**Kick-off memo: deep-throat resistance seam welder**

Makers of water tanks, boilers and vats need leak-tight lap seams far in from a sheet's edge. We will build them a floor-standing longitudinal seam welder: two wheels squeeze the lapped sheets, pass current and roll out the seam.

**Work**
- Two 1 mm stainless sheets. Seams fill about half of each working minute.
- Open panels and wraps: seams up to 1,600 mm long. Closed shells: 600 to 800 mm in diameter, up to 700 mm long.
- Squeeze force adjustable up to at least 7 kN; seam speed 0.5 to 3 m/min.
- Wheel treads in line within 0.5 mm.
- Wheels open at least 70 mm for loading, with a short lift between seams. Both hands are on the work.
- Each wheel can lose 15 mm of radius to dressing.
- Weld line 800 to 1,000 mm above the floor.

**Site**
- Within 3.2 x 1.4 m, doors shut and without loose controls; 2.8 m high at most. No more than 1,600 kg. M20 floor anchors.
- Mains 3 x 400 V, fused at 160 A. Air 7 bar, G1/2. Water 3 bar, up to 50 L/min, G3/4 supply and drain.
- Wet, dusty workshop, one shift a day.

**Safety**
- A raised head stays up if the air fails.
- Stored voltage falls below 60 V within 5 s of switching off (IEC 60204-1).
- Weld current stays out of frame, bearings and drive.

**Business**
- 30 machines a year, in the middle of the market: price counts, but a stopped line costs the customer more.
- We are a machine builder with plate and sheet cutting, folding, welding, turning, milling, grinding, electrical assembly and painting. Foundries, gear cutters, platers, moulders, winders and the usual trade suppliers are close by.

# The design

**1. What the seam demands**

Common welding tables ask for about 13 kA and 6 kN for two 1 mm stainless sheets, with current on for half the seam. Seams fill half of each minute, so mean duty is a quarter. I place the wheels 1,850 mm from the column. At 7.85 kN the upper arm's root then sees 7.85 x 1.85 = 14.5 kN·m.

**2. The work travels, the wheels stay**

A carriage could run the wheels along a fixed sheet. It would need 1.6 m of precise guides in flood water, and either moving conductors for 13 kA or the transformer on board. Fixed wheels need only a deep throat and one driven wheel.

**3. Direct current, because the throat is a large loop**

The loop is about 1.85 x 0.7 m, roughly 2 µH. At 50 Hz that is 2π x 50 x 2 µH = 0.63 mΩ, or 8 V at 13 kA, before any voltage reaches the work. So I use a 1 kHz inverter and rectify beside the transformer.

- Four primary pancakes of 12 turns and single-turn secondaries give 500 / 48 = 10.4 V.
- The core leg is 60 x 80 mm: 500 / (4 x 1,000 x 48 x 0.0048) = 0.54 T. A 50 Hz core at 1.6 T would need about six times the section.
- Copper bars are 150 x 19 mm. Two 1.85 m lengths have 22 µΩ: 3.7 kW in the pulse, about 1 kW at quarter duty, so they are water-cooled.

**4. A folded box for the upper arm, a climbing arm below**

Two 40 mm plates 345 mm deep would give the upper arm a second moment of 2.7 x 10⁸ mm⁴ and weigh 368 kg. A tapering box of 9.53 mm S235 has 3.3 x 10⁸ at its root and weighs about 170 kg, so the box wins. Its nominal root stress is 14.5 x 10⁶ x 172.5 / (3.3 x 10⁸) = 7.6 MPa. Where its lower flange pulls on the column I estimate 75 MPa, so a diaphragm leads that pull into the side walls. Each seam repeats it, so the fatigue life of the welds there must still be worked out.

The lower arm climbs from the floor to the wheel, which leaves room for shells round its front end. A prop stands 1,012 mm from the column.

**5. Two pistons for two lifts**

A 100 mm bore gives 5.0 kN at 6.4 bar, too little; 125 mm gives 7.85 kN. The full lift is 80 mm. A second piston above comes down 60 mm as a stop and leaves a 20 mm lift between seams. Its hollow rod carries the welding air to the space between the pistons.

A pilot-operated check valve in the bottom cap holds the head up. A 70 mm chromed ram runs in two bronze bushes; two 32 mm rods stop it turning. The drive gives the wheel 125 x 75/40 = 234 N·m at most. On a fully dressed wheel that pushes the tread with 234 / 0.105 = 2.2 kN, up to 553 mm below the lower bush, and loads that bush to about 14 kN, or 3.0 MPa. The ram then fills only half the upper bush, which bears about 12 kN, or 4.9 MPa.

**6. Current into a turning wheel**

Ball bearings would pit if they carried current. Three sprung copper shoes with silver facings press on the shaft instead: 13,000 / (3 x 1,118 mm²) = 3.9 A/mm². Both bearings sit in laminate liners. Wheels and shaft are CuCr1Zr; the head housing is cast brass CC754S, since it conducts too.

**7. Oil drives the upper wheel**

At 3 m/min the wheel turns at 3.8 rpm. A 1,400 rpm electric motor would need 370:1 and a sealed casing in the spray. A 125 cm³ orbital motor needs only 5 x 75/40 = 9.4:1. Two flow valves set the speed, one for each direction.

**8. The lower wheel idles in a bath**

It dips 53 mm into fed water. Its axle turns in the brass trough under bronze caps, in conductive grease. The trough passes the current to the lower bar.

**9. Where the current must stop**

The ram is live, so 3 mm laminate and bushed screws separate its housing from the arm. Laminate also isolates the lower bar, the upper bar's seats and the wheel drive. The upper bar hangs on its own supports and joins the rectifier through foils, so the diodes carry none of its weight.

**10. Making thirty a year**

- Frame: plate cut and folded without dedicated tools, welded and stress-relieved. The seats of both heads are then milled in one holding.
- Ram housing (cast iron), head housing and trough: castings, then machined. Bores and joint faces get stock.
- Ram and rods: turned, ground and hard-chromed. Wheel shaft and lower axle: turned.
- Gears: hobbed C45.
- Laminate sheets: routed. Cabinet: 1.9 mm sheet, folded and welded.
- Windings: cast in epoxy under vacuum, which leads their heat to the water-cooled turns.

**Bought:** oil motor, reducer, power pack, valves, air set, rotary union, foil links, bearings, seals, diodes, power modules, capacitors, switchgear, operator's enclosure, pedal.

**11. Order of assembly**

1. Weld, machine and paint the frame; bolt on the prop.
2. Lay in the lower bar; fit trough, lower wheel and riser.
3. Build transformer and rectifier aside, push them in on their runners and bolt them down.
4. Hang the upper bar, then join it to the rectifier.
5. Bolt on the ram housing; lower in the ram; add flange, rods and cylinder. Tighten rods and brackets last, with the ram right up.
6. Build the upper head aside, dowel it under the flange and connect the shunt.
7. Fit power pack, water headers, air equipment, operator box and cabinet; run hoses and cables; close the covers.

**12. Check against the brief**

- Two 1 mm stainless sheets: to be tested. The unit is rated 9.6 kA at half duty; 13² x 0.25 = 42 lies under 9.6² x 0.5 = 46. Within a seam, though, 13² x 0.5 = 85 lies above it. The primary windings bear that: 13 kA takes 13,000 / 48 = 271 A, and at half duty they reach their limit of 180 °C only at 440 A. The heating of the diodes over the longest seam, 192 s at 0.5 m/min, has to be calculated first.
- 1,600 mm seams: met, 1,839 mm from wheel axis to the cover screws.
- Closed shells: met, 784 mm to the prop; 700 mm in, the arm's lower corners lie 250 mm from the axis of a 600 mm shell. Longer ones need the prop off. The arm's two sides then bear 46 MPa alone, but the sag is untested.
- Force: met, 7.85 kN at 6.4 bar. The head's weight adds to it, so pressure is set by a force gauge.
- Speed: top end met, 6 L/min gives 4.0 m/min, and 3.4 with a fully dressed wheel. At 0.5 m/min the motor turns at 6 rpm, and orbital motors tend to jerk below about 10; smoothness to be tested, with a smaller motor and more reduction if it fails.
- Treads within 0.5 mm: to be tested; dowels hold the setting. I estimate that the throat opens 2 mm under load.
- Opening and short lift: met, 80 and 20 mm; a pedal leaves both hands free. The stop piston holds with 8.03 kN against 7.85, so at full force the short lift needs the full 7 bar; at the 7 kN asked for, 6.1 bar is enough.
- Dressing: met, 20 mm of radius on each wheel.
- Weld line: met, 898 mm, and 878 with the lower wheel fully dressed.
- Space: met, about 2,880 x 1,270 mm, and 2,510 mm high with the head up.
- Mass: 1,350 kg estimated; to be weighed.
- Anchors: met, four 22 mm holes.
- Mains: met. 13 kA at 10.4 V is 135 kVA, or 195 A in the pulse. That is 138 A rms during a seam and 98 A at quarter duty, both under the 160 A fuses. The machine's own breaker is set to 125 A; 138 A is 1.1 times that, which it carries for longer than a seam lasts.
- Air: met, G1/2 inlet at 7 bar.
- Water: G3/4 ports met. Six loops of 4 to 6 L/min plus 4 for the wheels make 28 to 40 L/min; to be tested.
- Head stays up: met by the check valve, which traps 6.4 bar at full force, where the head's 1.2 kN needs about 1 bar; leakage to be tested. If the head sinks, the ram needs a mechanical catch.
- Stored voltage: met. 680 Ω x 1,920 µF x ln(560/60) = 2.9 s. If the relay fails, the bleeder takes about 95 s, so the instruction is to wait five minutes.
- Stray current: the frame is insulated from the weld circuit, apart from one earth bond. The drive touches the live shaft through its gears but is insulated everywhere else, so no current should pass through it; both to be tested. The upper wheel's ball bearings have insulating liners. The lower wheel's plain bearings carry the current by design, so there the target is missed. Before release the buyer must accept this, or the lower head must get a longer axle and a wider trough, with sprung shoes and insulated bearings as in the upper head.
- Wet, dusty workshop: to be tested; the cabinet has a door gasket and sealed cable entries.
- Price: not costed; that needs suppliers' quotes for 30 sets a year.
- Downtime: not shown; trials must give the life of wheels, silver facings and seals, and the time to change them.

The wheel nip stays open, because the work passes through it, so the pedal can shut 7.85 kN on a finger. Finger safety is therefore missed. The nip still needs a guard that keeps fingers out before the ram closes and while the wheel turns. To be worked out is how it reaches the sheet ahead of the wheel, on panels and on shells, and holds the ram back until it lies there; it must be tried on both before release. The model still lacks this guard, and the longer axle, wider trough, sprung shoes and insulated bearings for the lower head.

Still open: the lower journals need grease daily, which the buyer must agree to unless the lower head gets those insulated bearings. The breaker's supply terminals stay live behind a shroud when the door is open; the shroud must pass the test finger (IPXXB) and carry a warning sign, as IEC 60204-1 asks.

design.py (build123d, millimetres) builds the pieces and their assembly, and ends with product, the parts list, where each made piece names the folder of its shop programs. Its other words: bodies: what moves as one, the first standing still; joins: how the copies of a body hold; joints: a tree, each at 0 in the pose drawn; stops: copies that meet at the end of a range; couples: gears, screws, belts and cables; followers: pushed along until they touch; springs: their two ends; cables: drawn only; order: each copy with the way it comes from, and how far; show: about six seconds of the product at work; pushed: stays until it is moved on; yearly: how many are made in a year; spec: the ratings, loads, sizes and flows of such a product; drives: what moves each axis; tools: tool points with their payload; unit: two parts of one bought reducer or screw. Part 1 of 11:

FILE: design.py
"""Deep-throat longitudinal resistance seam welder: 100 kVA inverter, air ram, upper wheel driven by an oil motor."""

from contextlib import contextmanager
from math import acos, atan2, cos, degrees, pi, radians, sin, sqrt, tan

from build123d import *


UP, DOWN, RIGHT, LEFT, BACK, FRONT = (0, 0, 1), (0, 0, -1), (1, 0, 0), (-1, 0, 0), (0, 1, 0), (0, -1, 0)
SIDES = (1, -1)
CUT = Mode.SUBTRACT


def at(x=0, y=0, z=0, way=UP, x_dir=None):
    """A place on a face, with its own z pointing out of that face."""
    return Location(Plane((x, y, z), x_dir or (RIGHT if abs(way[0]) < 0.9 else BACK), way))


def span(width, middle=0):
    return middle - width / 2, middle + width / 2


def polar(radius, angle):
    return radius * cos(radians(angle)), radius * sin(radians(angle))


def corners(a, b):
    return [(i * a / 2, j * b / 2) for i in SIDES for j in SIDES]


def crossing(mouths, lengths):
    """Drillings that run a little past the one they meet, as (mouth, depth)."""
    return [(mouth, length + 2) for mouth, length in zip(mouths, lengths)]


# ---------------------------------------------------------------- sizes: stock and standards
T1, T2, T3 = 1.52, 1.9, 3.04
T5, T10, T13, T16, T19, T25 = 4.76, 9.53, 12.7, 15.88, 19.05, 25.4
LAMINATE, LABEL_T, LEAD_IN = 3, 0.61, 1
PRESS, SLIP, RUN = 0.04, 0.03, 0.06  # on the shaft's diameter
BEARING_GRIP, DOWEL_GRIP, SEAL_GRIP, GROMMET_GRIP = 0.012, 0.01, 0.2, 0.6  # a bearing's seat k5; a dowel in its reamed hole; a seal's case in its bore; rubber in a cut hole
CLEAR = {3: 3.4, 4: 4.5, 5: 5.5, 6: 6.6, 8: 9, 10: 11, 12: 13.5}
SINK = {6: 7, 10: 11, 12: 13}  # depth of a counterbore
PITCH = {3: 0.5, 4: 0.7, 5: 0.8, 6: 1, 8: 1.25, 10: 1.5, 12: 1.75, 16: 2, 20: 1.5, 24: 2, 32: 1.5}
CAP_HEAD = {4: (7, 3), 5: (8.5, 4), 6: (10, 5), 8: (13, 6), 10: (16, 8), 12: (18, 10)}  # ISO 4762: head, key
PAN_HEAD = {3: (5.6, 2.4), 4: (8, 3.1), 5: (9.5, 3.7), 6: (12, 4.6)}  # ISO 7045: head, height
HEX = {8: (13, 5.3, 6.8), 10: (16, 6.4, 8.4), 12: (18, 7.5, 10.8)}  # ISO 4017 and 4032: flats, head, nut
CLINCH, CLINCH_SHANK_L = {4: (5.4, 7.9, 2), 6: (8.7, 11, 4)}, 0.9  # self-clinching nuts: hole, body, height
WASHER = {6: (6.4, 12, 1.6), 8: (8.4, 16, 1.6), 10: (10.5, 20, 2), 12: (13, 24, 2.5)}  # ISO 7089
G18, G14, G38, G12, G34 = 9.73, 13.16, 16.66, 20.96, 26.44  # ISO 228
PITCH |= {G18: 0.907, G14: 1.337, G38: 1.337, G12: 1.814, G34: 1.814}
PIPE_DRILL = {G38: 15.5, G12: 19.05, G34: 24.606}  # the last two are 3/4 and 31/32 inch
POINT, TAP_RUN_OUT = 0.3, 3  # a drill's point in diameters; the core hole beyond a thread in pitches
FINE, RELIEF_W, RELIEF_DROP = 1.5, 3.15, 2.3  # the pitch of turned threads, and the width and the drop in diameter of their relief
STUB = {G18: 7, G14: 9, G38: 10, G12: 12, G34: 14}  # male thread of a fitting
PORT = {G18: 10, G14: 13, G38: 14, G12: 16, G34: 18}  # thread of a port
FITTING = {G18: (13, 5, 9), G14: (17, 7, 10), G38: (19, 9, 12), G34: (30, 16, 20)}  # flats, bore, hose tail
TAIL_L, ELBOW_H, ELBOW_L, CLIP_W, CLIP_BACK, NIPPLE_FACE_D, NIPPLE_THREAD_L = 32, 21, 36, 10, 14, 14, 8
INS_BUSH_D, INS_BORE, INS_HOLE, INS_FLANGE_D, INS_FLANGE_T, GROMMET_D = 16, 12.3, 12.5, 28, 3, 26

# ---------------------------------------------------------------- sizes: frame
BASE_W, BASE_L = 870, 810
ANCHOR_D, ANCHOR_GRID = 22, (760, 660)
COL_W, COL_D, COL_TOP, COL_RETURN, FOLD_R = 650, 700, 1730, 110, 12
COL_X, COL_IN = COL_W / 2, COL_W / 2 - T10
WINDOW_W, WINDOW_Z = 320, (262, 1170)
ARM_WAY_W, ARM_WAY_Z, ARM_WAY_R = 300, (1450, 1660), 40  # from the column into the upper arm
DRAIN_HOLE_D, DRAIN_HOLE_X, DRAIN_HOLE_Z = 36, 48, 120
SIDE_SLOT, SIDE_SLOT_Z = (190, 64), 630
TRIM_LAP, LIP_GRIP = 4, 0.4  # how far a rubber lip lies over the edge of a hole, and how far the sheet spreads it
PEDAL_SOCKET, PEDAL_SOCKET_D = at(COL_X, 295, 370, RIGHT), 20
MAINS_BLOCK, MAINS_BLOCK_PITCH, MAINS_BLOCK_SEAT = at(COL_X, 608, 1527, RIGHT), 40, 22
REAR_GAP = COL_W - 2 * COL_RETURN
RAIL_H = 60
REAR_COVER, REAR_COVER_Z = (480, 830), (465, 1299)
REAR_SCREWS = [(s * 228, v) for s in SIDES for v in (-380, 0, 380)]
VENT, VENT_PITCH, VENT_COUNT, VENT_V = (100, 6), (125, 16), (3, 8), 270
OUTLET_D, OUTLET_X, OUTLET_Z, OUTLET_L = 40, 272, 120, 50  # drain and mains lead
MAINS_CABLE_D, MAINS_GLAND_L, SWITCH_WIRE_Z, VALVE_WIRE_AT = 28, 30, 1375, (-85, -1130)
AIR_INLET, AIR_INLET_Z = (40, 60, 48), 1480
AIR_INLET_PORT = at(0, -10, AIR_INLET[2])
LIFT_EYES = [(s * 178, 190) for s in SIDES]
COVER_W, COVER_T, COVER_Z, ROUTED_R = 394, 5, (220, 578, 1200), 3.5
COVER_SCREW_X, COVER_SCREW_Z = 177, (324, 555, 595, 864, 1132)

ARM_Z, ARM_L, ARM_ROOT_W, ARM_TIP_W = 1385, 1700, 510, 192
ARM_H = COL_TOP - ARM_Z
ARM_SLOPE = (ARM_ROOT_W - ARM_TIP_W) / 2 / ARM_L
ARM_TAPER = atan2(ARM_SLOPE, 1)
ARM_RIB_Y, ARM_RIB_HOLE = (-560, -1010), (130, 200)
ARM_HOSE_HOLE, ARM_HOSE_HOLE_D, ARM_GROMMETS, GROMMET_WALL = (-55, -1370), 60, [(-30, -1295), (-89, -1192)], 2  # under the arm: to the head, the operator box and the upper bar
HANGER_Y, HANGER_PAD, HANGER_STUD_L = -1070, 70, 118
DIAPHRAGM_BAND, DIAPHRAGM_L, DIAPHRAGM_TIP_W, DIAPHRAGM_R = 130, 420, 30, 40  # backs the arm's lower flange inside the column
SEAT_STOCK = 1.5  # milled off the lower head's seat after welding

KNEE_W, KNEE_TIP_Y = 220, -1865
KNEE_TOP = [(0, 264), (-1611, 629), (KNEE_TIP_Y, 629)]
KNEE_UNDER = [(0, T19), (-1628, 521), (KNEE_TIP_Y, 521)]
KNEE_RISE = atan2(KNEE_TOP[1][1] - KNEE_TOP[0][1], -KNEE_TOP[1][0])
KNEE_UNDER_RISE = atan2(KNEE_UNDER[1][1] - KNEE_UNDER[0][1], -KNEE_UNDER[1][0])
FIXTURE_HOLES = [(y + s * 50, z) for y, z in ((-1139, 452), (-540, 298)) for s in SIDES]
BULKHEAD_Y, BULKHEAD_TOP, BULKHEAD_HOLE_X, BULKHEAD_HOLE_D = 290, 180, 205, 70  # carries the lower arm's root
GUSSET_SLOT, GUSSET_SLOT_Y = (110, 44), 150  # for the drain hose
HOSE_RAIL, HOSE_RAIL_Y, HOSE_RAIL_Z = (190, 30), 165, (820, 1270)
TWIN_CLAMP, TWIN_PITCH, OIL_CLAMP_X, LOOM_CLAMP_X = (53, 30, 27), 29, 218, 158  # DIN 3015-3, size 2
PROP_Y, PROP_TUBE, PROP_WALL, PROP_FOOT, PROP_HEAD, PROP_SCREW_X = -1012, 60, 4, (160, 100), (200, 104), 55
PROP_SLOT = (34, 14)  # the prop is pushed along the arm's slope until it stands on the floor: 3 up or down
PROP_SEAT = Pos(0, PROP_Y, T19 - PROP_Y * tan(KNEE_UNDER_RISE)) * Rot(-degrees(KNEE_UNDER_RISE), 0, 0)

SHELF_Y, SHELF_Z, SHELF_L, SHELF_W, SHELF_TROUGH, SHELF_H = 275, 737, 404, 406, 276, 65

# ---------------------------------------------------------------- sizes: ram and cylinder
RAM_Y = -1850  # the throat
WHEEL_GAP, STROKE, STOP_LIFT = 4, 80, 60  # at full lift the conductor's lug stays 28 under the arm: the finger gap of ISO 13854
WHEEL_WEAR = 40  # what the ram can follow worn wheels beyond its stroke
GUIDE_Z, GUIDE_H, GUIDE_W, GUIDE_FRONT, GUIDE_NOSE_W = 1388, 354, 114, -65, 84
GUIDE_BACK, GUIDE_WALL = -ARM_L - T19 - LAMINATE - RAM_Y, 28
GUIDE_TOP_T, GUIDE_TOP_X, GUIDE_TOP_FRONT = 27, (-127, 78), -75
GUIDE_SCREWS = [(s * 77, z) for s in SIDES for z in (34, 139, 292)]
RAM_D, RAM_L, RAM_BUSH_D, RAM_BUSH_L, RAM_BUSH_Z, RAM_BUSH_PRESS = 70, 340, 80, 70, (8, 130), 0.09  # bushes
RAM_BUSH_COLLAR = 3
RAM_BUSH_CLOSING = 0.07  # what the bore shrinks when the bush is pressed in
ROD_WIPER_D, ROD_WIPER_H, WIPER_GRIP, GUIDE_BUSH_L = 40, 4, 0.4, 20
BRACKET_Z, BRACKET_H, BRACKET_W, BRACKET_FOOT, BRACKET_PITCH, BRACKET_PAD = 84, 58, 50, (19, 100), 74, (3, 104, 106)
BRACKET_NIPPLE = at(0, BRACKET_W / 2, 0, BACK)  # greases between the two bushes
BRACKET_MOUTHS = [at(z=s * BRACKET_H / 2, way=(0, 0, s)) for s in SIDES]
OIL_CUP_Z, RAM_ROOM_D, BREATHER_Z = 290, 84, 310
GUIDE_POCKETS, GUIDE_POCKET_W, GUIDE_POCKET_Y, CAST_R = ((24, 167), (187, 330)), 74, 62, 5
OIL_CUP = at(0, GUIDE_FRONT, OIL_CUP_Z, FRONT)
GUIDE_COVE_R, FRONT_PLATE, SERIAL_PLATE = 8, (78, 78), (80, 20)
FRONT_PLATE_SEAT, SERIAL_PLATE_SEAT = at(0, GUIDE_FRONT, 175, FRONT), at(-18, GUIDE_TOP_FRONT, GUIDE_H - GUIDE_TOP_T + 11, FRONT)
BREATHER = at(-GUIDE_W / 2 - 2, 0, BREATHER_Z, (-2, 0, -1))  # falls outward, so that no splash runs in
BRACKET_SCREWS = [[at(s * (GUIDE_W / 2 + BRACKET_PAD[0]), y, BRACKET_Z, (s, 0, 0)) for y in span(BRACKET_PITCH)] for s in SIDES]
GUIDE_SEATS = [at(x, GUIDE_BACK - GUIDE_WALL, z, FRONT) for x, z in GUIDE_SCREWS]
ROD_X, ROD_D, ROD_L, ROD_BUSH_D, ROD_END_X = 145, 32, 452, 36, 170
FLANGE_TOP, FLANGE_D, FLANGE_EAR_W, FLANGE_RECESS = 1263, 238, 60, 3
RAM_SCREWS, RAM_THREAD_L, ROD_THREAD_L = [polar(22, 45 + 90 * k) for k in range(4)], 24, 26
STACK_R = 95
STACK_BOLTS, STACK_SCREW = [polar(STACK_R, a) for a in (0, 105, -105)], polar(STACK_R, 180)
DOWEL_D, STACK_DOWEL_L, STACK_DOWEL_IN, STACK_DOWELS = 10, 60, 15, [polar(STACK_R, s * 50) for s in SIDES]
ROD_SEAT_D = ROD_D + 2  # lets a guide rod find its bushes before its screw is tightened

CYL_BORE, CYL_D, CYL_L, CAP_W, TIE_SQUARE = 125, 135, 355, 140, 110
CAP_H, TOP_CAP_H, CAP_EAR_H, CAP_SPIGOT, CAP_PORT_Z = 36, 43, 26, 10, 18
CAP_RING_Z, CAP_RING_D, CAP_RECESS, CAP_RECESS_D = -5, 120, 2, 100
BUMPER_BORE, BUMPER_T, BUMPER_GAP = 80, 4, 20  # lies in the recess and cushions the end of the stroke
BUMPER_PROUD = BUMPER_T - CAP_RECESS
CAP_BOSS_D, CAP_BOSS_H, CAP_PILOT_H = 62, 18, 6
CAP_PORT = at(0, CAP_W / 2, CAP_PORT_Z, BACK)
CAP_FITTING = CAP_PORT * Rot(0, 0, 90)
CYL_Z = GUIDE_Z + GUIDE_H + CAP_H
TIE_IN, TIE_L, TIE_THREAD_L, TIE_HOLE = 20, 454, 30, 12.5
PISTON_H, PISTON_SEAL_Z, PISTON_SEAL_D, PISTON_BAND_Z, PISTON_BAND_D = 36, 11, 115, (21, 31), 122
STOP_PISTON_Z = CYL_Z + CYL_L - CAP_SPIGOT - BUMPER_PROUD - STOP_LIFT - PISTON_H
WORK_PISTON_Z = STOP_PISTON_Z - (STROKE - STOP_LIFT - WHEEL_GAP) - 2 * BUMPER_PROUD - PISTON_H
RAM_TOP = FLANGE_TOP - FLANGE_RECESS + RAM_L
PISTON_ROD_L = WORK_PISTON_Z - RAM_TOP
STOP_TUBE_D, STOP_TUBE_L = 50, WORK_PISTON_Z - CYL_Z - CAP_SPIGOT + CAP_RECESS - WHEEL_GAP - WHEEL_WEAR
STUD_D, STUD_L, STUD_SPIGOT_D, STUD_SPIGOT_L, STUD_NECK, STUD_GROOVE = 24, 33, 25, 8, (21, 4), (21.8, 2.65)  # ends of the piston rods
STUD_THREAD_L = STUD_L - STUD_SPIGOT_L - STUD_NECK[1]
ROD_FLATS, ROD_FLAT_Z, SPANNER_HOLE, PISTON_HOLE_PITCH = 27, (6, 26), 6, 70
CAP_BUSH_L, ROD_SEAL_Z, RING_GROOVE_W, CAP_WAY_Y = 25, 27, 4.15, 34
SLEEVE_Z, SLEEVE_D, SLEEVE_L, SLEEVE_THREAD, SLEEVE_IN = CYL_Z + CYL_L + TOP_CAP_H + CAP_BOSS_H, 55, 91, 48, 12
BUFFER_D, BUFFER_H, STROKE_NUT_D, STROKE_NUT_L, STEM_D = 62, 9, 60, 82, 30
STEM_TOP, STEM_THREAD_L, STEM_BORE, LOCK_NUT_H = 2411, 130, 10, 9
SLEEVE_HOOK_HOLE, NUT_HOOK_HOLE = at(0, SLEEVE_D / 2, 15, BACK), at(0, STROKE_NUT_D / 2, STROKE_NUT_L - 15, BACK)  # for a pin spanner
STOP_ROD_L = STEM_TOP - STOP_PISTON_Z - PISTON_H

# ---------------------------------------------------------------- sizes: upper head; stations run from the wheel's plane toward -x
WHEEL_Z, WHEEL_D, WHEEL_T, TREAD, BEVEL = 1027, 250, 16, 6, 12
WHEEL_SCREWS = [polar(50, 60 * k - 6) for k in range(6)]
WHEEL_SPIGOT, WHEEL_SINK, WHEEL_WATER_ROOM = 60, 7, 8
HEAD_W, HEAD_S, HEAD_WAIST_S, HEAD_BARREL_D, HEAD_WINDOW_Z, HEAD_WEB = 144, (46, 190), (94, 148), 130, 103, 90
HEAD_TOP = FLANGE_TOP - 3 * T25 - WHEEL_Z
HEAD_PLATE_END, HEAD_PLATE_W = 197, 146
HEAD_SCREWS = [(-s, side * 48) for s in (68, 169) for side in SIDES]
HEAD_DOWELS, HEAD_DOWEL_L = [(-60, 0), (-172, 0)], 40
GEAR_CASE_D, GEAR_ROOM_D, GEAR_ROOM_S, GEAR_CASE_S = 170, 158, 77, 84
SHAFT_FLANGE_D, SHAFT_FLANGE_S, SHAFT_END_S, SHAFT_BORE, SHOULDER_D, SHAFT_THREAD_L = 125, 22, 183, 16, 68, 13
SHAFT_NOSE_D, SHAFT_NOSE_S, SEAL_CONE = 32, 208, (46, 6)  # the cone opens the seals' lips, as DIN 3760 asks
FACE_RING_D, FACE_GROOVE, FACE_GROOVE_W = 70, 2.3, 4
FRONT_BEARING, FRONT_BEARING_S = (60, 95, 18), 28  # 6012, sealed on both sides, clearance C3
REAR_BEARING, REAR_BEARING_S = (40, 68, 15), 157  # 6008, sealed on both sides, clearance C3
FRONT_LINER_D, REAR_LINER_D, LINER_LIP = 101, 80, 1.5  # keep weld current out of the balls
LINER_PLAY, BEARING_FLOAT = 0.02, 0.5  # both outer rings slide in (H7); the rear bearing locates the shaft, and the front one follows its growth
GEAR_SEAT_D, JOURNAL_D, SEAL_D, SEAL_W, SEAL_WALL, SEAL_S = 55, 50, 65, 8, 1.5, (79, 145)
HEAD_COVER_T, HEAD_COVER_SPIGOT, HEAD_COVER_SCREWS = 12, 3, corners(124, 124)
SHOE_S, SHOE_D, SHOE_R, SHOE_POCKET_R, SHOE_WAYS = 121, 40, (28, 47.5), 32, [(0, *polar(1, 40 - 90 * k)) for k in range(3)]  # all three come out past the reducer
PLUG_THREAD, PLUG_R, PLUG_IN, PLUG_HEAD_D, PLUG_POCKET = 42, 60, 12, 49, 4
PLUG_COLLAR_H, PLUG_FLATS, PLUG_H, PLUG_RING_T, PLUG_FACE_L = 4, 24, 11, 2, 24
SPRING_D, SPRING_WIRE, SPRING_COILS, SPRING_FREE, SPRING_L = 16, 2.5, 4, 26, PLUG_R - PLUG_IN + PLUG_POCKET - SHOE_POCKET_R
BAND_R, BAND_GROOVE_D, BAND_T, BAND_GAP = (29.5, 42), 38.6, 0.8, 6  # takes the current from the housing's bore into the shoe
PIN_D, SHOE_PIN_L, SHOE_PIN_R, SHOE_KEYWAY, SHOE_KEYWAY_W, FACING_D = 3, 16, 36.5, 2, 3.2, 39.8
FACING_FLATS, FACING_LAND_R = 32, 19.5  # neighbours stay apart for 3.5 of wear, and the silver is 3 thick
MODULE, GEAR_TEETH, PINION_TEETH, GEAR_S, BACKLASH, ROOT_R, KEYWAY_R = 2, 75, 40, (52, 74), 0.1, 0.6, 0.5
GEAR_KEY, PINION_KEY = (16, 10, 25, 6, 4.3), (6, 6, 28, 3.5, 2.8)  # DIN 6885: width, height, length, depth in shaft, in hub
MOTOR_Y = -MODULE * (GEAR_TEETH + PINION_TEETH) / 2
CONTACT_NIPPLE, CONTACT_VENT = [at(-SHOE_S, *polar(HEAD_BARREL_D / 2 - 1, a), (0, *polar(1, a))) for a in (-5, -95)]  # conductive grease goes in and out
GEAR_NIPPLE = at(-sum(GEAR_S) / 2, GEAR_CASE_D / 2 - 0.5, 0, BACK)
REDUCER_D, REDUCER_S, REDUCER_NOSE_D, REDUCER_SHAFT_D, REDUCER_RATIO, LUG_S = 80, 96, 60, 20, 5, (81, 93)
REDUCER_NOSE_L, REDUCER_END_S, LUG_BORE, NOSE_RING_FLANGE = 10, HEAD_S[1] + LAMINATE, 66, (78, 2.5)
DRIVE_BUSH = (10.3, 14, 24)  # bore, hole, flange
MOTOR_S, MOTOR_D, MOTOR_L, MOTOR_SHAFT_D, MOTOR_SHAFT_L = REDUCER_END_S + T13, 84, 172, 25, 48
PINION_HUB_D, PINION_HUB_S, PINION_WASHER_T, HUB_R = 36, 84, 3, 1
PINION_BORE = REDUCER_SHAFT_D - 0.03  # shrunk on, it holds 250 N m without its key; the motor's relief valve allows 125
MOTOR_PILOT, MOTOR_SEAT, MOTOR_PITCH, MOTOR_FLANGE_T = 82.55, 82.6, 106.4, 13  # SAE A flange
MOTOR_PORTS, MOTOR_PORT_Y = ((242, 18), (280, -18)), 50
MOTOR_PLATE_FRONT, MOTOR_PLATE_H, MOTOR_PLATE_SCREWS = -162.5, 142, corners(104, 108)
GUARD_S, GUARD_SCREW_Z, GUARD_TOP_SCREW_Y = 41, 55, -92
GUARD_GAP, GUARD_TAB_Y = 3, -18  # the guard stays clear of the live housing; its lower tab ends 8 from the barrel
GUARD_SEAL_T, GUARD_SEAL_W, GEAR_DRAIN_D, GEAR_DRAIN = 2, 14, 5, at(-sum(GEAR_S) / 2, 0, -GEAR_CASE_D / 2, DOWN)
GUARD_SCREWS = [*[at(T13 / 2 - MOTOR_S, MOTOR_PLATE_FRONT - T1, s * GUARD_SCREW_Z, FRONT) for s in SIDES], at(T13 / 2 - MOTOR_S, GUARD_TOP_SCREW_Y, MOTOR_PLATE_H / 2 + T1)]
GUARD_THREADS, GUARD_THREAD_L = [*[at(MOTOR_PLATE_FRONT, s * GUARD_SCREW_Z, T13 / 2, LEFT) for s in SIDES], at(GUARD_TOP_SCREW_Y, -MOTOR_PLATE_H / 2, T13 / 2, FRONT)], 12
OIL_ELBOW_H, OIL_ELBOW_L = 24, 20
UNION_S, UNION_D, UNION_L, UNION_PORT_X, UNION_PORTS, UNION_HOLE, UNION_SEAL = 224, 43, 64, 26, (24, 50), 38, (28.6, 21.5, 2)
STAY_R, STAY_FLATS, STAY_L, STAY_LUG_T = 36, 10, 30, 6
TAP_HOLDER_S, TAP_HOLDER_Z, TAP_HOLDER, TAP_HOLDER_PITCH, TAP_HOLDER_SCREW_Z, TAP_HOLDER_FOOT = 99, 122, 26, 12, 19, 6
TAP_L, TAP_STEM_X, CONNECTOR_L = 44, 14, 18
TAP_BALL_D = 12
SLEEVE_TUBE_D, SLEEVE_TUBE_L, TIE_Z, TIE_W = 30, 234, (32, 204), 5
FRONT_NOZZLE_WAY = [(0, 0, 0), (24, -8, 2), (34, -34, -6), (34, -60, -25), (34, -97, -68), (44, -100, -107), (59, -72, -133), (72, -24, -151), (72, 14, -165)]
REAR_NOZZLE_WAY = [(0, 0, 0), (34, 0, 1), (70, -3, -10), (104, -9, -28), (140, -7, -49), (158, -22, -56), (148, -46, -47), (118, -57, -49)]
NOZZLE_AIM = ((-16, 36, -30), (-40, -2, -20))
NOZZLE_LINK = 15

# ---------------------------------------------------------------- sizes: lower head
LOWER_WHEEL_D = 200
AXLE_Z = WHEEL_Z - WHEEL_D / 2 - WHEEL_GAP - LOWER_WHEEL_D / 2
TROUGH_Z = KNEE_TOP[1][1] + LAMINATE + T19
TROUGH_H, TROUGH_W, TROUGH_Y, TROUGH_WALL, TROUGH_FLOOR, TROUGH_CHIN = AXLE_Z - TROUGH_Z, 84, (-112, 114), 8, 41, (77, -26, -18)
TROUGH_FOOT_Y, TROUGH_FOOT_T, TROUGH_RIB = (56, 203), 22, (16, 186, 52)
TROUGH_SCREWS = [(s * 57, y) for s in SIDES for y in (83, 178)]
TROUGH_DRAIN = at(23, TROUGH_Y[1], 52, BACK)
WEIR, WEIR_D, WEIR_CORNER = at(TROUGH_DRAIN.position.X, 88, 100), 15, (12, 76)  # the overflow: the wheel dips 53 into the bath, and the journals stay 24 above it
BATH_PORT, BATH_ELBOW_H = at(-TROUGH_W / 2, 30, 60, LEFT) * Rot(0, 0, 40), 43
AXLE_D, AXLE_L, AXLE_SEAT_D, AXLE_THREAD, AXLE_COLLAR_D, WHEEL_ROOM = 45, 92, 50, 48, 64, 32
AXLE_DISH, AXLE_NUT_T, NUT_NOTCH = (26, 20, 3), (WHEEL_ROOM - WHEEL_T) / 2 - 0.1, (7, 2.5)
WHEEL_PIN_D, WHEEL_PIN_L, WHEEL_PIN_HOLE, WHEEL_PIN_R = 4, 16, 4.5, (AXLE_SEAT_D + AXLE_COLLAR_D) / 4  # keeps the wheel from creeping under its nut
COLLAR_PIN_SEAT, WHEEL_PIN_SEAT = [at(0, WHEEL_PIN_R, -WHEEL_T / 2 - t, DOWN) for t in (AXLE_NUT_T, 0)]
AXLE_CAP_R, AXLE_CAP_L, AXLE_CAP_EAR, AXLE_CAP_PITCH, AXLE_CAP_THREAD_L = 38, 120, 18, 98, 20
AXLE_CAP_W = (TROUGH_W - WHEEL_ROOM) / 2
AXLE_CAP_X = (WHEEL_ROOM + AXLE_CAP_W) / 2
BAR_STOP, BAR_STOP_SCREWS = (20, 70, 33), (30, 56)

# ---------------------------------------------------------------- sizes: secondary circuit
BAR_W, BAR_R, BAR_SCREW_X = 150, 32, 40
BATH_NOTCH = ((-KNEE_W / 2, -BAR_W / 2 - 1), (-1740, -1685))  # in the lower arm's deck, for the bath's hose
LUG_KINK, LUG_L, LUG_ANGLE, LUG_ROWS, LUG_WATER = 187, 86, 30, (20, 56), 38
LUG_R = 42  # as the brake's wide die bends it
CONDUCTOR_Z = FLANGE_TOP - 2 * T25
LUG_END = Pos(0, LUG_KINK, T25) * Rot(LUG_ANGLE, 0, 0) * Pos(0, LUG_L, -T25)  # the lower edge of the lug's end
UPPER_BAR_Z, UPPER_BAR_Y, UPPER_BAR_ENTRY, UPPER_BAR_ROWS, UPPER_BAR_WATER = 1326.5, (-1275, -245, 38), 1102, (-1235, -1158), -1180
UPPER_BAR_FALL = atan2(UPPER_BAR_Z - UPPER_BAR_ENTRY, -UPPER_BAR_Y[1])
SHUNT_T, SHUNT_LAP, SHUNT_SAG, SHUNT_RISE_Y, SHUNT_END_Y = 15, 68, [(-1500, 1195), (-1400, 1195)], -1310, -1143
HANGER_SLOT_L = 24  # takes up 4 each way between the hanger and the bar's seat in the column
DROP_BOTTOM, DROP_ROWS, BEAM_Z, BEAM_H = 860, (880, 916), 1020, 50  # the upper bar's end drops behind the throat cover, and is bolted to a beam there
DROP_FRONT, DROP_REAR = span(T19, UPPER_BAR_Y[2])
DROP_SEATS, DROP_THREADS = [[at(s * BAR_SCREW_X, y, z, way) for z in rows for s in SIDES] for y, rows, way in ((DROP_FRONT, [BEAM_Z], FRONT), (DROP_REAR, DROP_ROWS, BACK))]
FOIL_CORNER, FOIL_R, FOIL_EDGE = 60, 30, 17  # the foil link from there to the rectifier
WATER_WAY = 8
BAR_WAY_X, BAR_TURN_Y = 58, -300  # the upper bar is drilled out and back along its level part
BAR_PORTS = [at(s * BAR_W / 2, UPPER_BAR_WATER, UPPER_BAR_Z, (s, 0, 0), FRONT) * Rot(0, 0, turn) for s, turn in zip(SIDES, (15, 80))]
BAR_PLUGS = [*[at(s * BAR_WAY_X, UPPER_BAR_Y[0], UPPER_BAR_Z, FRONT) for s in SIDES], at(-BAR_W / 2, BAR_TURN_Y, UPPER_BAR_Z, LEFT)]
BAR_WAYS = crossing(BAR_PORTS + BAR_PLUGS, (*[BAR_W / 2 - BAR_WAY_X] * 2, *[BAR_TURN_Y - UPPER_BAR_Y[0]] * 2, BAR_W / 2 + BAR_WAY_X))
LOWER_BAR_SOLE = Pos(0, 0, KNEE_TOP[0][1] + LAMINATE / cos(KNEE_RISE)) * Rot(-degrees(KNEE_RISE), 0, 0)
BAR_PAD_L, BAR_PAD_Y = 130, (-1140, -595)  # along the bar
COOLER_D, COOLER_WALL, COOLER_R, COOLER_GROOVE_W = 10, 1, 30, 10.2  # a hairpin let into the lower bar's underside
COOLER_X, COOLER_Y, COOLER_END_X = 40, (-1610, 230), 125
COOLER_PATH = [(s * x, y) for s in SIDES for x, y in [(COOLER_END_X, COOLER_Y[1]), (COOLER_X, COOLER_Y[1]), (COOLER_X, COOLER_Y[0])][::s]]

# Transformer and rectifier, about the middle of the core
CORE_Y, CORE_Z = 500, 1038
CORE_BUILD, CORE_STRIP, CORE_WINDOW_W = 30, 80, 58
DIODE_D, DIODE_T, DIODE_X, DIODE_Y, DIODE_PIN_L = 60, 8, 38, -230, 30
COIL_GAP = T25 / 2 + DIODE_T
SPACER_T, SPACER, SPACER_X = 2, (8, 120), 58
PANCAKE_T = COIL_GAP - SPACER_T
WINDING_H, RESIN_SKIN = 2 * (COIL_GAP + T19 + SPACER_T + PANCAKE_T), 4
CORE_WINDOW_H = WINDING_H + 2 * RESIN_SKIN
CORE_H = CORE_WINDOW_H + 2 * CORE_BUILD
COIL_W, COIL_L, COIL_EYE = 164, 184, (70, 90)
CORE_SLEEVE_GAP, CORE_SLEEVE_T = 0.5, 2
RESIN_Y, RESIN_Z, RESIN_R, PLUG_POCKET_D = (-97, 104), (-CORE_WINDOW_H / 2, CORE_WINDOW_H / 2 - 1), 8, 16  # the top stays clear, so that the cores close
APRON_W, APRON_T, APRON_Z = 124, 16, (-122, 74)  # the casting's back wall for the terminal cover
ANODE_Y, TAP_Y, TAP_SCREW_X, TURN_SLIT, TAP_RELIEF = (-285, -159), (-148, -98), (28, 62), 11, 4
DIODE_WAYS = span(22, DIODE_Y)  # water passes under every diode twice on each face
CATHODE_Y, CATHODE_ROWS, CATHODE_INLET_Y, CATHODE_WAY_X = (-370, -170), (-350, -314), -285, 57
CATHODE_PORTS = [at(BAR_W / 2, CATHODE_INLET_Y, 0, RIGHT), at(-BAR_W / 2, DIODE_WAYS[1], 0, LEFT)]
CATHODE_PLUGS = [at(-CATHODE_WAY_X, CATHODE_Y[0], 0, FRONT), at(-BAR_W / 2, DIODE_WAYS[0], 0, LEFT), at(CATHODE_WAY_X, CATHODE_Y[1], 0, BACK)]
CATHODE_ACROSS = BAR_W / 2 + CATHODE_WAY_X
CATHODE_WAYS = crossing(CATHODE_PORTS + CATHODE_PLUGS, (CATHODE_ACROSS, CATHODE_ACROSS, DIODE_WAYS[0] - CATHODE_Y[0], CATHODE_ACROSS, CATHODE_Y[1] - DIODE_WAYS[0]))
CLAMP_PLATE, CLAMP_SCREWS, EYE_THREAD_L = (230, 92), corners(200, 64), 13
DISC_SPRING, DISC_SPRING_H = (70, 35.5, 4), 4.45  # DIN 2093: 5.8 high when free, 24 kN as fitted
PAD_T, PAD_SHOULDER, PAD_PIN, PAD_HOLE = 14, (35, 3.5), (12, 12), 12.5
DIODE_AXES = [(s * DIODE_X, 0) for s in SIDES]
YOKE_L, YOKE_W, YOKE_SCREWS, CRADLE_L, CRADLE_SCREWS = 290, 100, corners(260, 50), 360, corners(330, 60)
DECK_Z, DECK_W = CORE_Z - CORE_H / 2 - T13, 150
SKID_W, SKID_Y = 55, -260  # the cradle's two skids reach 170 past the unit's centre of mass
RUNNER_X, RUNNER_Y, SKID_STOP = (115, 185), -285, (150, SKID_Y - 1 - CAP_HEAD[10][0] / 2)
RAIL_Z = (T19 + RAIL_H / 2, DECK_Z - T19 - RAIL_H / 2, COL_TOP - RAIL_H / 2)  # the middle one of the column's rear rails carries the deck's runners
POST_BOTTOM, POST_ROWS, POST_HEAD, POST_T = -165, (-145, -110), 24, 14
THERMOSTAT_AT, CATHODE_THERMOSTAT_AT, THERMOSTAT_H, CURRENT_COIL_Z = (70, -171.5), (0, -312), 14, 760
COIL_GUARD_SEAT, COIL_GUARD_D, COIL_GUARD_H = at(0, -66, RESIN_Z[1] - 1), 10, 6
RISER_Y, RISER_Z, RISER_ROWS, RISER_WATER_Z = CORE_Y + TAP_Y[0] - T19, (266, CORE_Z + POST_ROWS[1] + 18), (290, 335), 560
TURN_REAR, TURN_WAY_X, TURN_WAY_Y, TURN_OUTLET_Y = COIL_L / 2 - 6, 57.5, 64, -108
TURN_PORTS = [at(-COIL_W / 2, DIODE_WAYS[0], T19 / 2, LEFT), at(COIL_W / 2, TURN_OUTLET_Y, T19 / 2, RIGHT)]
TURN_PLUGS = [at(TURN_WAY_X, ANODE_Y[0], T19 / 2, FRONT), at(COIL_W / 2, DIODE_WAYS[1], T19 / 2, RIGHT), at(-COIL_W / 2, TURN_WAY_Y, T19 / 2, LEFT),
              *[at(s * TURN_WAY_X, TURN_REAR, T19 / 2, BACK) for s in SIDES]]
TURN_ACROSS = COIL_W / 2 + TURN_WAY_X
TURN_WAYS = crossing(TURN_PORTS + TURN_PLUGS, (TURN_ACROSS, COIL_W - TURN_ACROSS, DIODE_WAYS[1] - ANODE_Y[0], TURN_ACROSS, TURN_ACROSS, TURN_REAR - TURN_OUTLET_Y, TURN_REAR - DIODE_WAYS[1]))
UPPER_TURN_PORTS, CAST_PLUGS = [at(-COIL_W / 2, TURN_OUTLET_Y, T19 / 2, LEFT), TURN_PORTS[1]], TURN_PLUGS[2:]
UPPER_TURN_WAYS = crossing(UPPER_TURN_PORTS + CAST_PLUGS, (*[COIL_W - TURN_ACROSS] * 2, TURN_ACROSS, *[TURN_REAR - TURN_OUTLET_Y] * 2))
ANODE_PORTS, ANODE_PLUG = [at(-COIL_W / 2, y, T19 / 2, LEFT, (0, s, 0)) for s, y in zip(SIDES, DIODE_WAYS)], TURN_PLUGS[0]
ANODE_WAYS = crossing([*ANODE_PORTS, ANODE_PLUG], (TURN_ACROSS, TURN_ACROSS, DIODE_WAYS[1] - ANODE_Y[0]))
ANODE_LINK_END, HUMP_Y, HUMP_H, HUMP_R = -102, (-178, -141), 8, 15
ANODE_LINK_SCREWS = [(-x, sum(TAP_Y) / 2) for x in TAP_SCREW_X]
COIL_TURNS, COIL_COUNT, LITZ_STRANDS, LITZ_WIRE, CORE_SHEET = 12, 4, 190, 0.5, 0.23
PRIMARY_VOLTS, PRIMARY_AMPS, INVERTER_HZ = 500, 310, 1000  # 440 A at half duty: 370 W a pancake and 180 C, the limit of class H; the rated 100 kVA make 60 W and 60 C
STRAP_W, STRAP_PITCH, STRAP_GAP, OUTER_COIL_Z = 18, 23, 7, (WINDING_H - PANCAKE_T) / 2
TERMINAL_L, TERMINAL_THREAD_L, COIL_REAR = 20, 12, at(y=COIL_L / 2, way=BACK)
HOOD_W, HOOD_H, HOOD_WALL, HOOD_INSET, HOOD_EAR, HOOD_INSERT = 94, 36, 3, 2, 18, (7, 10)
HOOD_SCREWS = [at(s * 55, RESIN_Y[1], z, BACK) for s in SIDES for z in (-100, 52)]
POWER_LUG, INVERTER_LUG, PHASE_LUG = (8, 24, 4, 17, 50), (6, 18, 4, 17, 44), (6, 16, 3, 12, 34)  # DIN 46235: stud, palm's width and thickness, barrel, reach

# ---------------------------------------------------------------- sizes: air, oil and water
TANK_Y, TANK_Z, TANK_D, TANK_L, TANK_DISH, TANK_SKIRT = 560, 1886, 200, 330, 62, 10
TANK_PORT_X, SOCKET_D, SOCKET_HOLE, SOCKET_H, SOCKET_IN = 138, 26, 22, 16, 5
TANK_SOCKETS = [*[at(s * TANK_PORT_X, 0, TANK_D / 2) for s in SIDES], at(z=-TANK_D / 2, way=DOWN)]
TEE_H, TEE_L, COUPLER_L = 42, 52, 60
TANK_FOOT_X, TANK_FOOT_W, TANK_FOOT_SPAN, TANK_FOOT_PITCH = 130, 36, 110, 50
AIR_SET_Z, AIR_SET_OUT, AIR_SET_U, AIR_BRANCH_U, AIR_SET_ENDS = 1697, 52, (282, 390, 482), 336, (247, 517)  # filter, regulator, lubricator
AIR_SET_SCREWS, AIR_SET_SCREW_Z, AIR_SET_FOOT_T = (336, 436), 1648, 5
AIR_HEAD, AIR_BRANCH_H, REGULATOR_NECK, GAUGE_OUT, GAUGE_REACH, LONG_TAIL_L = (70, 60), 27, 46, 27, 28, 96
AIR_HEAD_COVER = (50, 1.5)
HOLDING_VALVE_L, HOLDING_BODY_L, PILOT_TUBE_D, PILOT_PORT, PILOT_BRANCH = 80, 52, 4, at(0, -24, 26, FRONT), at(24, 0, 14, RIGHT)
AIR_HOSE_D, OIL_HOSE_D, WATER_HOSE_D, DRAIN_HOSE_D, POWER_CABLE_D = 19, 17, 14, 17, 22
WIRE_D, LEAD_D, CORD_D, SIGNAL_D, LOOM_D, PHASE_D, PUMP_CABLE_D, CONDUIT_D = 2.2, 4.5, 6, 7, 11, 12, 8, 18
VALVE_X, VALVE_Y, VALVE_SIZE, VALVE_PORT_Y, VALVE_SCREWS = 43, -1282, (34, 96, 60), 21, [(11, 40), (-11, -40)]
SUBBASE, SUBBASE_SCREWS = (130, 130, 34), corners(36, 100)
SUBBASE_EXHAUST, GALLERY_L = at(-SUBBASE[0] / 2, -24, SUBBASE[2] / 2, LEFT), SUBBASE[0] / 2 + VALVE_X + 5
SUBBASE_VENT, VENT_GALLERY, SUPPLY_WAY_Z = at(-SUBBASE[0] / 2, -SUBBASE_EXHAUST.position.Y, 26, LEFT), 8, 14  # the exhaust of both ports A crosses 3.5 over the supplies
SUBBASE_SWITCH, SUBBASE_PLUG, PRESSURE_SWITCH_L = at(z=SUBBASE[2]), at(SUBBASE[0] / 2, 0, SUPPLY_WAY_Z, RIGHT), 48
VALVE_WAYS = (SUBBASE_EXHAUST.position.Y, 0, SUBBASE_VENT.position.Y)  # under each valve: exhaust of B, supply, exhaust of A
SWITCH_WAYS = crossing((SUBBASE_SWITCH, SUBBASE_PLUG), (SUBBASE[2] - SUPPLY_WAY_Z, SUBBASE[0] / 2))  # from the weld valve's gallery
RISER_L, THROTTLE_L = 49, 64
AIR_WAY, AIR_GALLERY, PILOT_WAY = 9, 10, 7.5
EXHAUST_Z, EXHAUST_REACH, EXHAUST_L, EXHAUST_H, EXHAUST_PORT_X, SILENCER_Z = 18, 60, 40, 34, 21, 5
AIR_BEND = Pos(0, 0, 16) * Rot(0, 45, 0)
FLOW_U, FLOW_Z, FLOW_SIZE, FLOW_DIAL_X, FLOW_SCREWS = 1036, (1606, 1541), (122, 63, 32), 18, [(-50, 14), (-32, 14), (-38, -12)]
FLOW_DIAL_T, FERRULE_L, OIL_BEND, OIL_BEND_L = 10, 52, Pos(0, 0, 24) * Rot(0, 47, 0), 76
OIL_NOSE_L, SWIVEL_NUT = 22, (12, 27)  # along the bend: the adapter's G1/4 nose with its 60 degree cone (ISO 8434-6), and the hose's nut
WATER_ELBOW_H, FLOOD_TAIL_L = 14, 66
HOSE_BUNDLE_R, LOOM_BUNDLE_R, TIE_T, TIE_HEAD = 8.2, 8, 1.2, (6, 8)
OIL_HOLE_U, OIL_HOLE_D, OIL_HOLE_RISE = 705, 34, 8
OIL_HOLE_Z = [z + OIL_HOLE_RISE for z in FLOW_Z]
FLOW_PORTS = [at(s * FLOW_SIZE[0] / 2, y, FLOW_SIZE[2] / 2, (s, 0, 0)) for s, y in zip(SIDES, (OIL_HOLE_RISE, 0))]  # inlet, outlet
PACK_Y, PACK_SIZE, PACK_SCREWS = 535, (330, 260, 250), corners(370, 200)
PACK_FOOT_T, PACK_PORTS = 5, [at(116, y, PACK_SIZE[2] + 70) for y in span(44)]
HEADER_X, HEADER_Z, HEADER_W, HEADER_H, HEADER_L, HEADER_BORE_Z, HEADER_PITCH = 272, 1150, 40, 60, 360, 35, 330
HEADER_BORE, HEADER_BORE_L, HEADER_THROAT, HEADER_END = 15, 340, 20, at(0, HEADER_L / 2, HEADER_BORE_Z, BACK)
BRANCH_COUNT, BRANCH_PITCH, RETURN_COUNT, FLOW_SWITCH_L, STRAINER_L = 9, 34, 6, 64, 84
LOOP_SWITCH_L, LOOP_SWITCH_BODY_L, LOOP_SWITCH_LEAD = 72, 44, at(16, 0, 24, RIGHT)
HEADER_PORTS = [at(0, BRANCH_PITCH * (k - BRANCH_COUNT / 2), HEADER_H) for k in range(BRANCH_COUNT)]
REAR_HOLES = {38: (HEADER_X, HEADER_Z), OUTLET_D: (OUTLET_X, OUTLET_Z)}  # in each half of the column, by diameter

# ---------------------------------------------------------------- sizes: controls
HANGER_U, HANGER_W, HANGER_Z, HANGER_SCREW_Z, HANGER_PITCH, HANGER_SLOT_Z = 1461, 204, (1141, 1442), 1425, 160, 1327
BOX_U, BOX_Z, BOX_SIZE, BOX_SPLIT, BOX_WALL, BOX_SCREWS = 1449, 1216, (220, 152, 120), 68, 3, corners(150, 100)
BOX_GLAND_D, BOX_GLAND_L, HANGER_BOSS_D, HANGER_BOSS_H = 20, 24, 24, 16
BOX_CATCH_PITCH, BOX_HINGE_Y, BOX_HINGE_L, BOX_ENTRY = 128, -85, 40, (0, 50)
BUTTON_TRAVEL, PEDAL_PLUG_L = 3, 56
BOX_STRIP, BOX_STRIP_Y, BOX_STRIP_PITCH, CONTACTS_L, CONTACT_POLES = (130, 18, 12), 0, 8, 44, (14, 28)
LEAD_CLIP_Z, LEAD_CLIP_OUT = 36, 11
PEDAL, PEDAL_PIVOT, PEDAL_COIL = at(-80, 1160, x_dir=BACK), (45, 30), ((-70, 930), 140, 4)
DEVICE_HOLE, DEVICE_PITCH, DEVICE_ROWS = 22.5, 50, (36, -34)  # IEC 60947-5-1

BUTTONS = [(k * DEVICE_PITCH, DEVICE_ROWS[0]) for k in (-1.5, 1.5)]
SELECTORS = [(k * DEVICE_PITCH, DEVICE_ROWS[0]) for k in (-0.5, 0.5)] + [(k * DEVICE_PITCH, DEVICE_ROWS[1]) for k in (-1.5, -0.5, 0.5)]
BOX_POLES = 2 * len(BUTTONS + SELECTORS)
NAME_PLATE, NAME_PLATE_Z, RATING_PLATE, RATING_PLATE_Z, PLATE_EDGE = (180, 138), 1626, (196, 96), 1508, 10

CAB_X, CAB_Z, CAB_D, CAB_W, CAB_H = 431, 796, 269, 530, 670
CAB_BACK_D, CAB_TAB, CAB_LIP, SHEET_R = 27, 23, 20, 2
DOOR_GAP, DOOR_D, DOOR_SWING = 2, 27, 180
GASKET_T, GASKET_ROOM, GASKET_INSET, DOOR_FRAME_INSET = 6, 4, (6, 14), 17  # a frame inside the door squeezes the foam by a third
DOOR_X, DOOR_SIZE = CAB_D + DOOR_GAP + DOOR_D, (CAB_W - 1, CAB_H - 2)
CAB_FOOT_Y, CAB_FOOT_FLANGE, CAB_FOOT_L, CAB_FOOT_SCREW_X = 163, 36, 290, (24, 276)
CAB_FOOT_SCREW_Y = CAB_FOOT_Y + 20
LATCH_Y, LATCH_Z, LATCH_D, LATCH_L, CAM_T = -199, span(450, CAB_H / 2), 20, 31, 3
CAM_L, CAM_W, CAM_RAMP = 58, 19, (7, 2.2)  # the ramp draws the door onto its gasket
HINGE_X, HINGE_Y, HINGE_T = DOOR_X - 6, CAB_W / 2 + 7, 3
HINGE_SCREWS = [at(-43, CAB_W / 2 - HINGE_Y + HINGE_T, z, BACK) for z in span(22)]
ISOLATOR_Y, ISOLATOR_Z, ISOLATOR_PITCH, PADLOCK_TAB = -187, 408, 44, ((-42, 22), (40, 50), 12)
FORK_FLANK = [(7, -10), (5.4, -8), (5.4, -3)]  # the handle's fork takes the breaker's shaft with a lead-in, and with play for a welded door
HATCH_X, HATCH_Z, HATCH, HATCH_SCREWS = 182, (82, 532), (60, 76), corners(76, 49)
HATCH_PLATE, SOCKET_Y, SOCKET_PITCH, SOCKET_T = (92, 88), 24, 42, 3
POCKET_X, POCKET_Z, POCKET, PROGRAMMER = 192, 296, (116, 48, 100), (110, 40, 178)
GLAND_D, GLANDS, LOOM_HOLE = 32, [(95, -228), (184, -228)], (139, -228)
GLAND_PLATE, GLAND_PLATE_AT, GLAND_PLATE_SCREWS = (232, 62), (147, -229), corners(214, 40)
CAB_EYES = [(36, -240), (254, 250)]
ROOF_PLATE, ROOF_PLATE_AT, ROOF_PLATE_SCREWS = (190, 92), (150, -205), corners(174, 76)
ROOF_OPENING = (150, 56)  # a spare cable entry under the plate
ROOF_ENTRY, FLOOR_ENTRY, FLOOR_SLOT, MAINS_ENTRY_Y, EARTH_ENTRY_Y = (24, 55), (34, 7), (150, 40), 55, 20
CONDUIT_GLAND_D, CONDUIT_GLAND_L, CONDUIT_SOCKET, CONDUIT_BORE, CONDUIT_KNEE = 20, 28, 14, 15, Pos(0, 0, 13) * Rot(-45, 0, 0)
DUCT, DUCT_WALL, DUCT_BOTTOM, DUCT_SLOT_PITCH = (40, 40, 300), 1.5, 154, 20
PANEL_X, PANEL, PANEL_SCREWS = T2 + 15, (480, 620), corners(450, 590)
BREAKER, BREAKER_AT, BREAKER_SCREWS, BREAKER_SCREW_Z = (105, 165, 90), (ISOLATOR_Y, ISOLATOR_Z - CAB_H / 2), corners(35, 126), 54
BREAKER_POLES, BREAKER_TERMINAL_Z, BREAKER_TERMINAL_DEPTH = (-35, 0, 35), 34, 22
SHROUD_ENTRY_D = 20  # the supply terminals stay live with the door open: finger-safe to IEC 60529 IPXXB
COLD_PLATE, COLD_PLATE_AT, COLD_PLATE_SCREWS = (300, 170, 20), (55, -165), corners(280, 150)
COLD_PORT_X, COLD_WAY_Y, COLD_TURN_X, COLD_THERMOSTAT_AT = (-64, -102), 20, 112, (-15, 68)
COLD_PORTS = [at(x, -COLD_PLATE[1] / 2, COLD_PLATE[2] / 2, FRONT) for x in COLD_PORT_X]
COLD_PLUGS = [*[at(COLD_PLATE[0] / 2, y, COLD_PLATE[2] / 2, RIGHT) for y in span(2 * COLD_WAY_Y)], at(COLD_TURN_X, -COLD_PLATE[1] / 2, COLD_PLATE[2] / 2, FRONT)]
COLD_WAYS = crossing(COLD_PORTS + COLD_PLUGS, (*span(2 * COLD_WAY_Y, COLD_PLATE[1] / 2), *[COLD_PLATE[0] / 2 - x for x in COLD_PORT_X], COLD_PLATE[1] / 2 + COLD_WAY_Y))
IGBT_X, IGBT_SCREWS, BRIDGE_X, BRIDGE_PITCH, MODULE_FOOT_T = (28, 100), corners(48, 93), (-121, -83, -45), 80, 6
MODULE_SCREWS = [(u + x, y) for u in IGBT_X for x, y in IGBT_SCREWS] + [(u, y) for u in BRIDGE_X for y in span(BRIDGE_PITCH)]
MODULE_H, MODULE_BAR_W, MODULE_BAR_JOGS = 30, 16, ((-28, 10), (-34, 8))
IGBT_POLES, BRIDGE_POLES = (-28, 0, 28), (23, -23, 0)  # alternating, minus, plus: the 62 mm package, and the 34 mm package turned end for end
CAPACITOR, POLE_PITCH, CAPACITORS = (76, 130), 32, [(-65 + 84 * k, 20) for k in range(4)]
CAPACITOR_LID_T, POLE_D, POLE_H, POLE_THREAD_L = 14, 13, 6, 12
LINK_COVER, LINK_COVER_T, COVER_POSTS = ((-113, 237), (-272, 82)), 4, [(-85, -50), (225, 70), (225, -260)]  # keeps fingers off the charged link
COVER_POST_D, COVER_POST_L, COVER_POST_THREAD_L = 16, 230, 14
LINK_STRAP_X, LINK_STRAP_RISE_Y, STRAP_WINDOW_D = (60, 210), (-95, -85), 30  # minus, plus
STRAP_SPACER_D, STRAP_SPACER_H, SNUBBER, SNUBBER_TAB, SNUBBER_LIFT = 14, 10, (28, 42, 32), (12, 1), 8
BLEEDER, BLEEDER_AT, BLEEDER_SCREWS, BLEEDER_FOOT_T, BLEEDER_BOOT_L = (50, 29, 16), (55, 95), [(s * 19.85, s * 10.7) for s in SIDES], 2.5, 10
RESISTOR_ENDS = [at(s * (BLEEDER[0] / 2 + BLEEDER_BOOT_L), 0, BLEEDER[2] / 2, (s, 0, 0)) for s in SIDES]
DUMP_RESISTOR_AT, DUMP_RELAY_AT, DUMP_RELAY, DUMP_RELAY_PITCH = (165, 82), (165, 116), (44, 28, 42), 54
SENSOR_D, SENSOR_WINDOW, SENSOR_Z, SENSOR_SCREWS, SENSOR_LEAD = 40, 25, (4, 20), [(s * 12, 38) for s in SIDES], at(0, 24, 20)
CLEAT, CLEAT_AT, CLEAT_PITCH, CLEAT_CABLE_Z = (60, 30, 50), (ISOLATOR_Y, -100), 44, 30
BOARD, BOARD_T, BOARD_POST_H, BOARD_PLUG_H, BOARD_AT, BOARD_SCREWS = (200, 140), 1.6, 12, 9, (110, 205), [(x, y) for x in (-94, 0, 94) for y in (-64, 0, 64)]
BOARD_PLUGS = {"supply": (-83, 50), "outputs": (-83, 4), "programmer": (-83, -42), "inputs": (47, 61), "heat": (-72, -60), "sensor": (-57, -60), "dump": (-39, -60),
               **{f"gate {k}": (x, -60) for k, x in enumerate((12, 24, 36, 62, 79))}}
DIN_RAILS, RAIL_END = {"DIN rail": (220, (-115, 235)), "Fuse rail": (114, (-62, 122))}, 7  # length and place
RAIL_DEVICES = {"Power supply": ("DIN rail", -72, (40, 90, 100)), "Pump contactor": ("DIN rail", -26, (45, 78, 86)), "Safety relay": ("DIN rail", 12, (22.5, 99, 114)), "Terminal row": ("DIN rail", 60, (62, 50, 66)),
                "Pump fuses": ("Fuse rail", 18, (52.5, 78, 65)), "Supply fuses": ("Fuse rail", -26, (35, 78, 65))}  # rail, place and size
EARTH_BAR, EARTH_BAR_AT, EARTH_BAR_PITCH, EARTH_STUD_X = (110, 20), (-155, -280), 90, (-27, -9, 9, 27)
DOOR_EARTH_AT, DECK_EARTH_X, RISER_EARTH_Z, EARTH_BOSS_H = (205, -270), 250, 840, 12


def on_arm(u, z, out=0):
    """A place on the upper arm's right side, u from the column; its x points to the column and its y up."""
    normal, back = Vector(cos(ARM_TAPER), -sin(ARM_TAPER)), Vector(sin(ARM_TAPER), cos(ARM_TAPER))
    return Location(Plane(Vector(ARM_ROOT_W / 2, 0, z) - back * u + normal * out, back, normal))
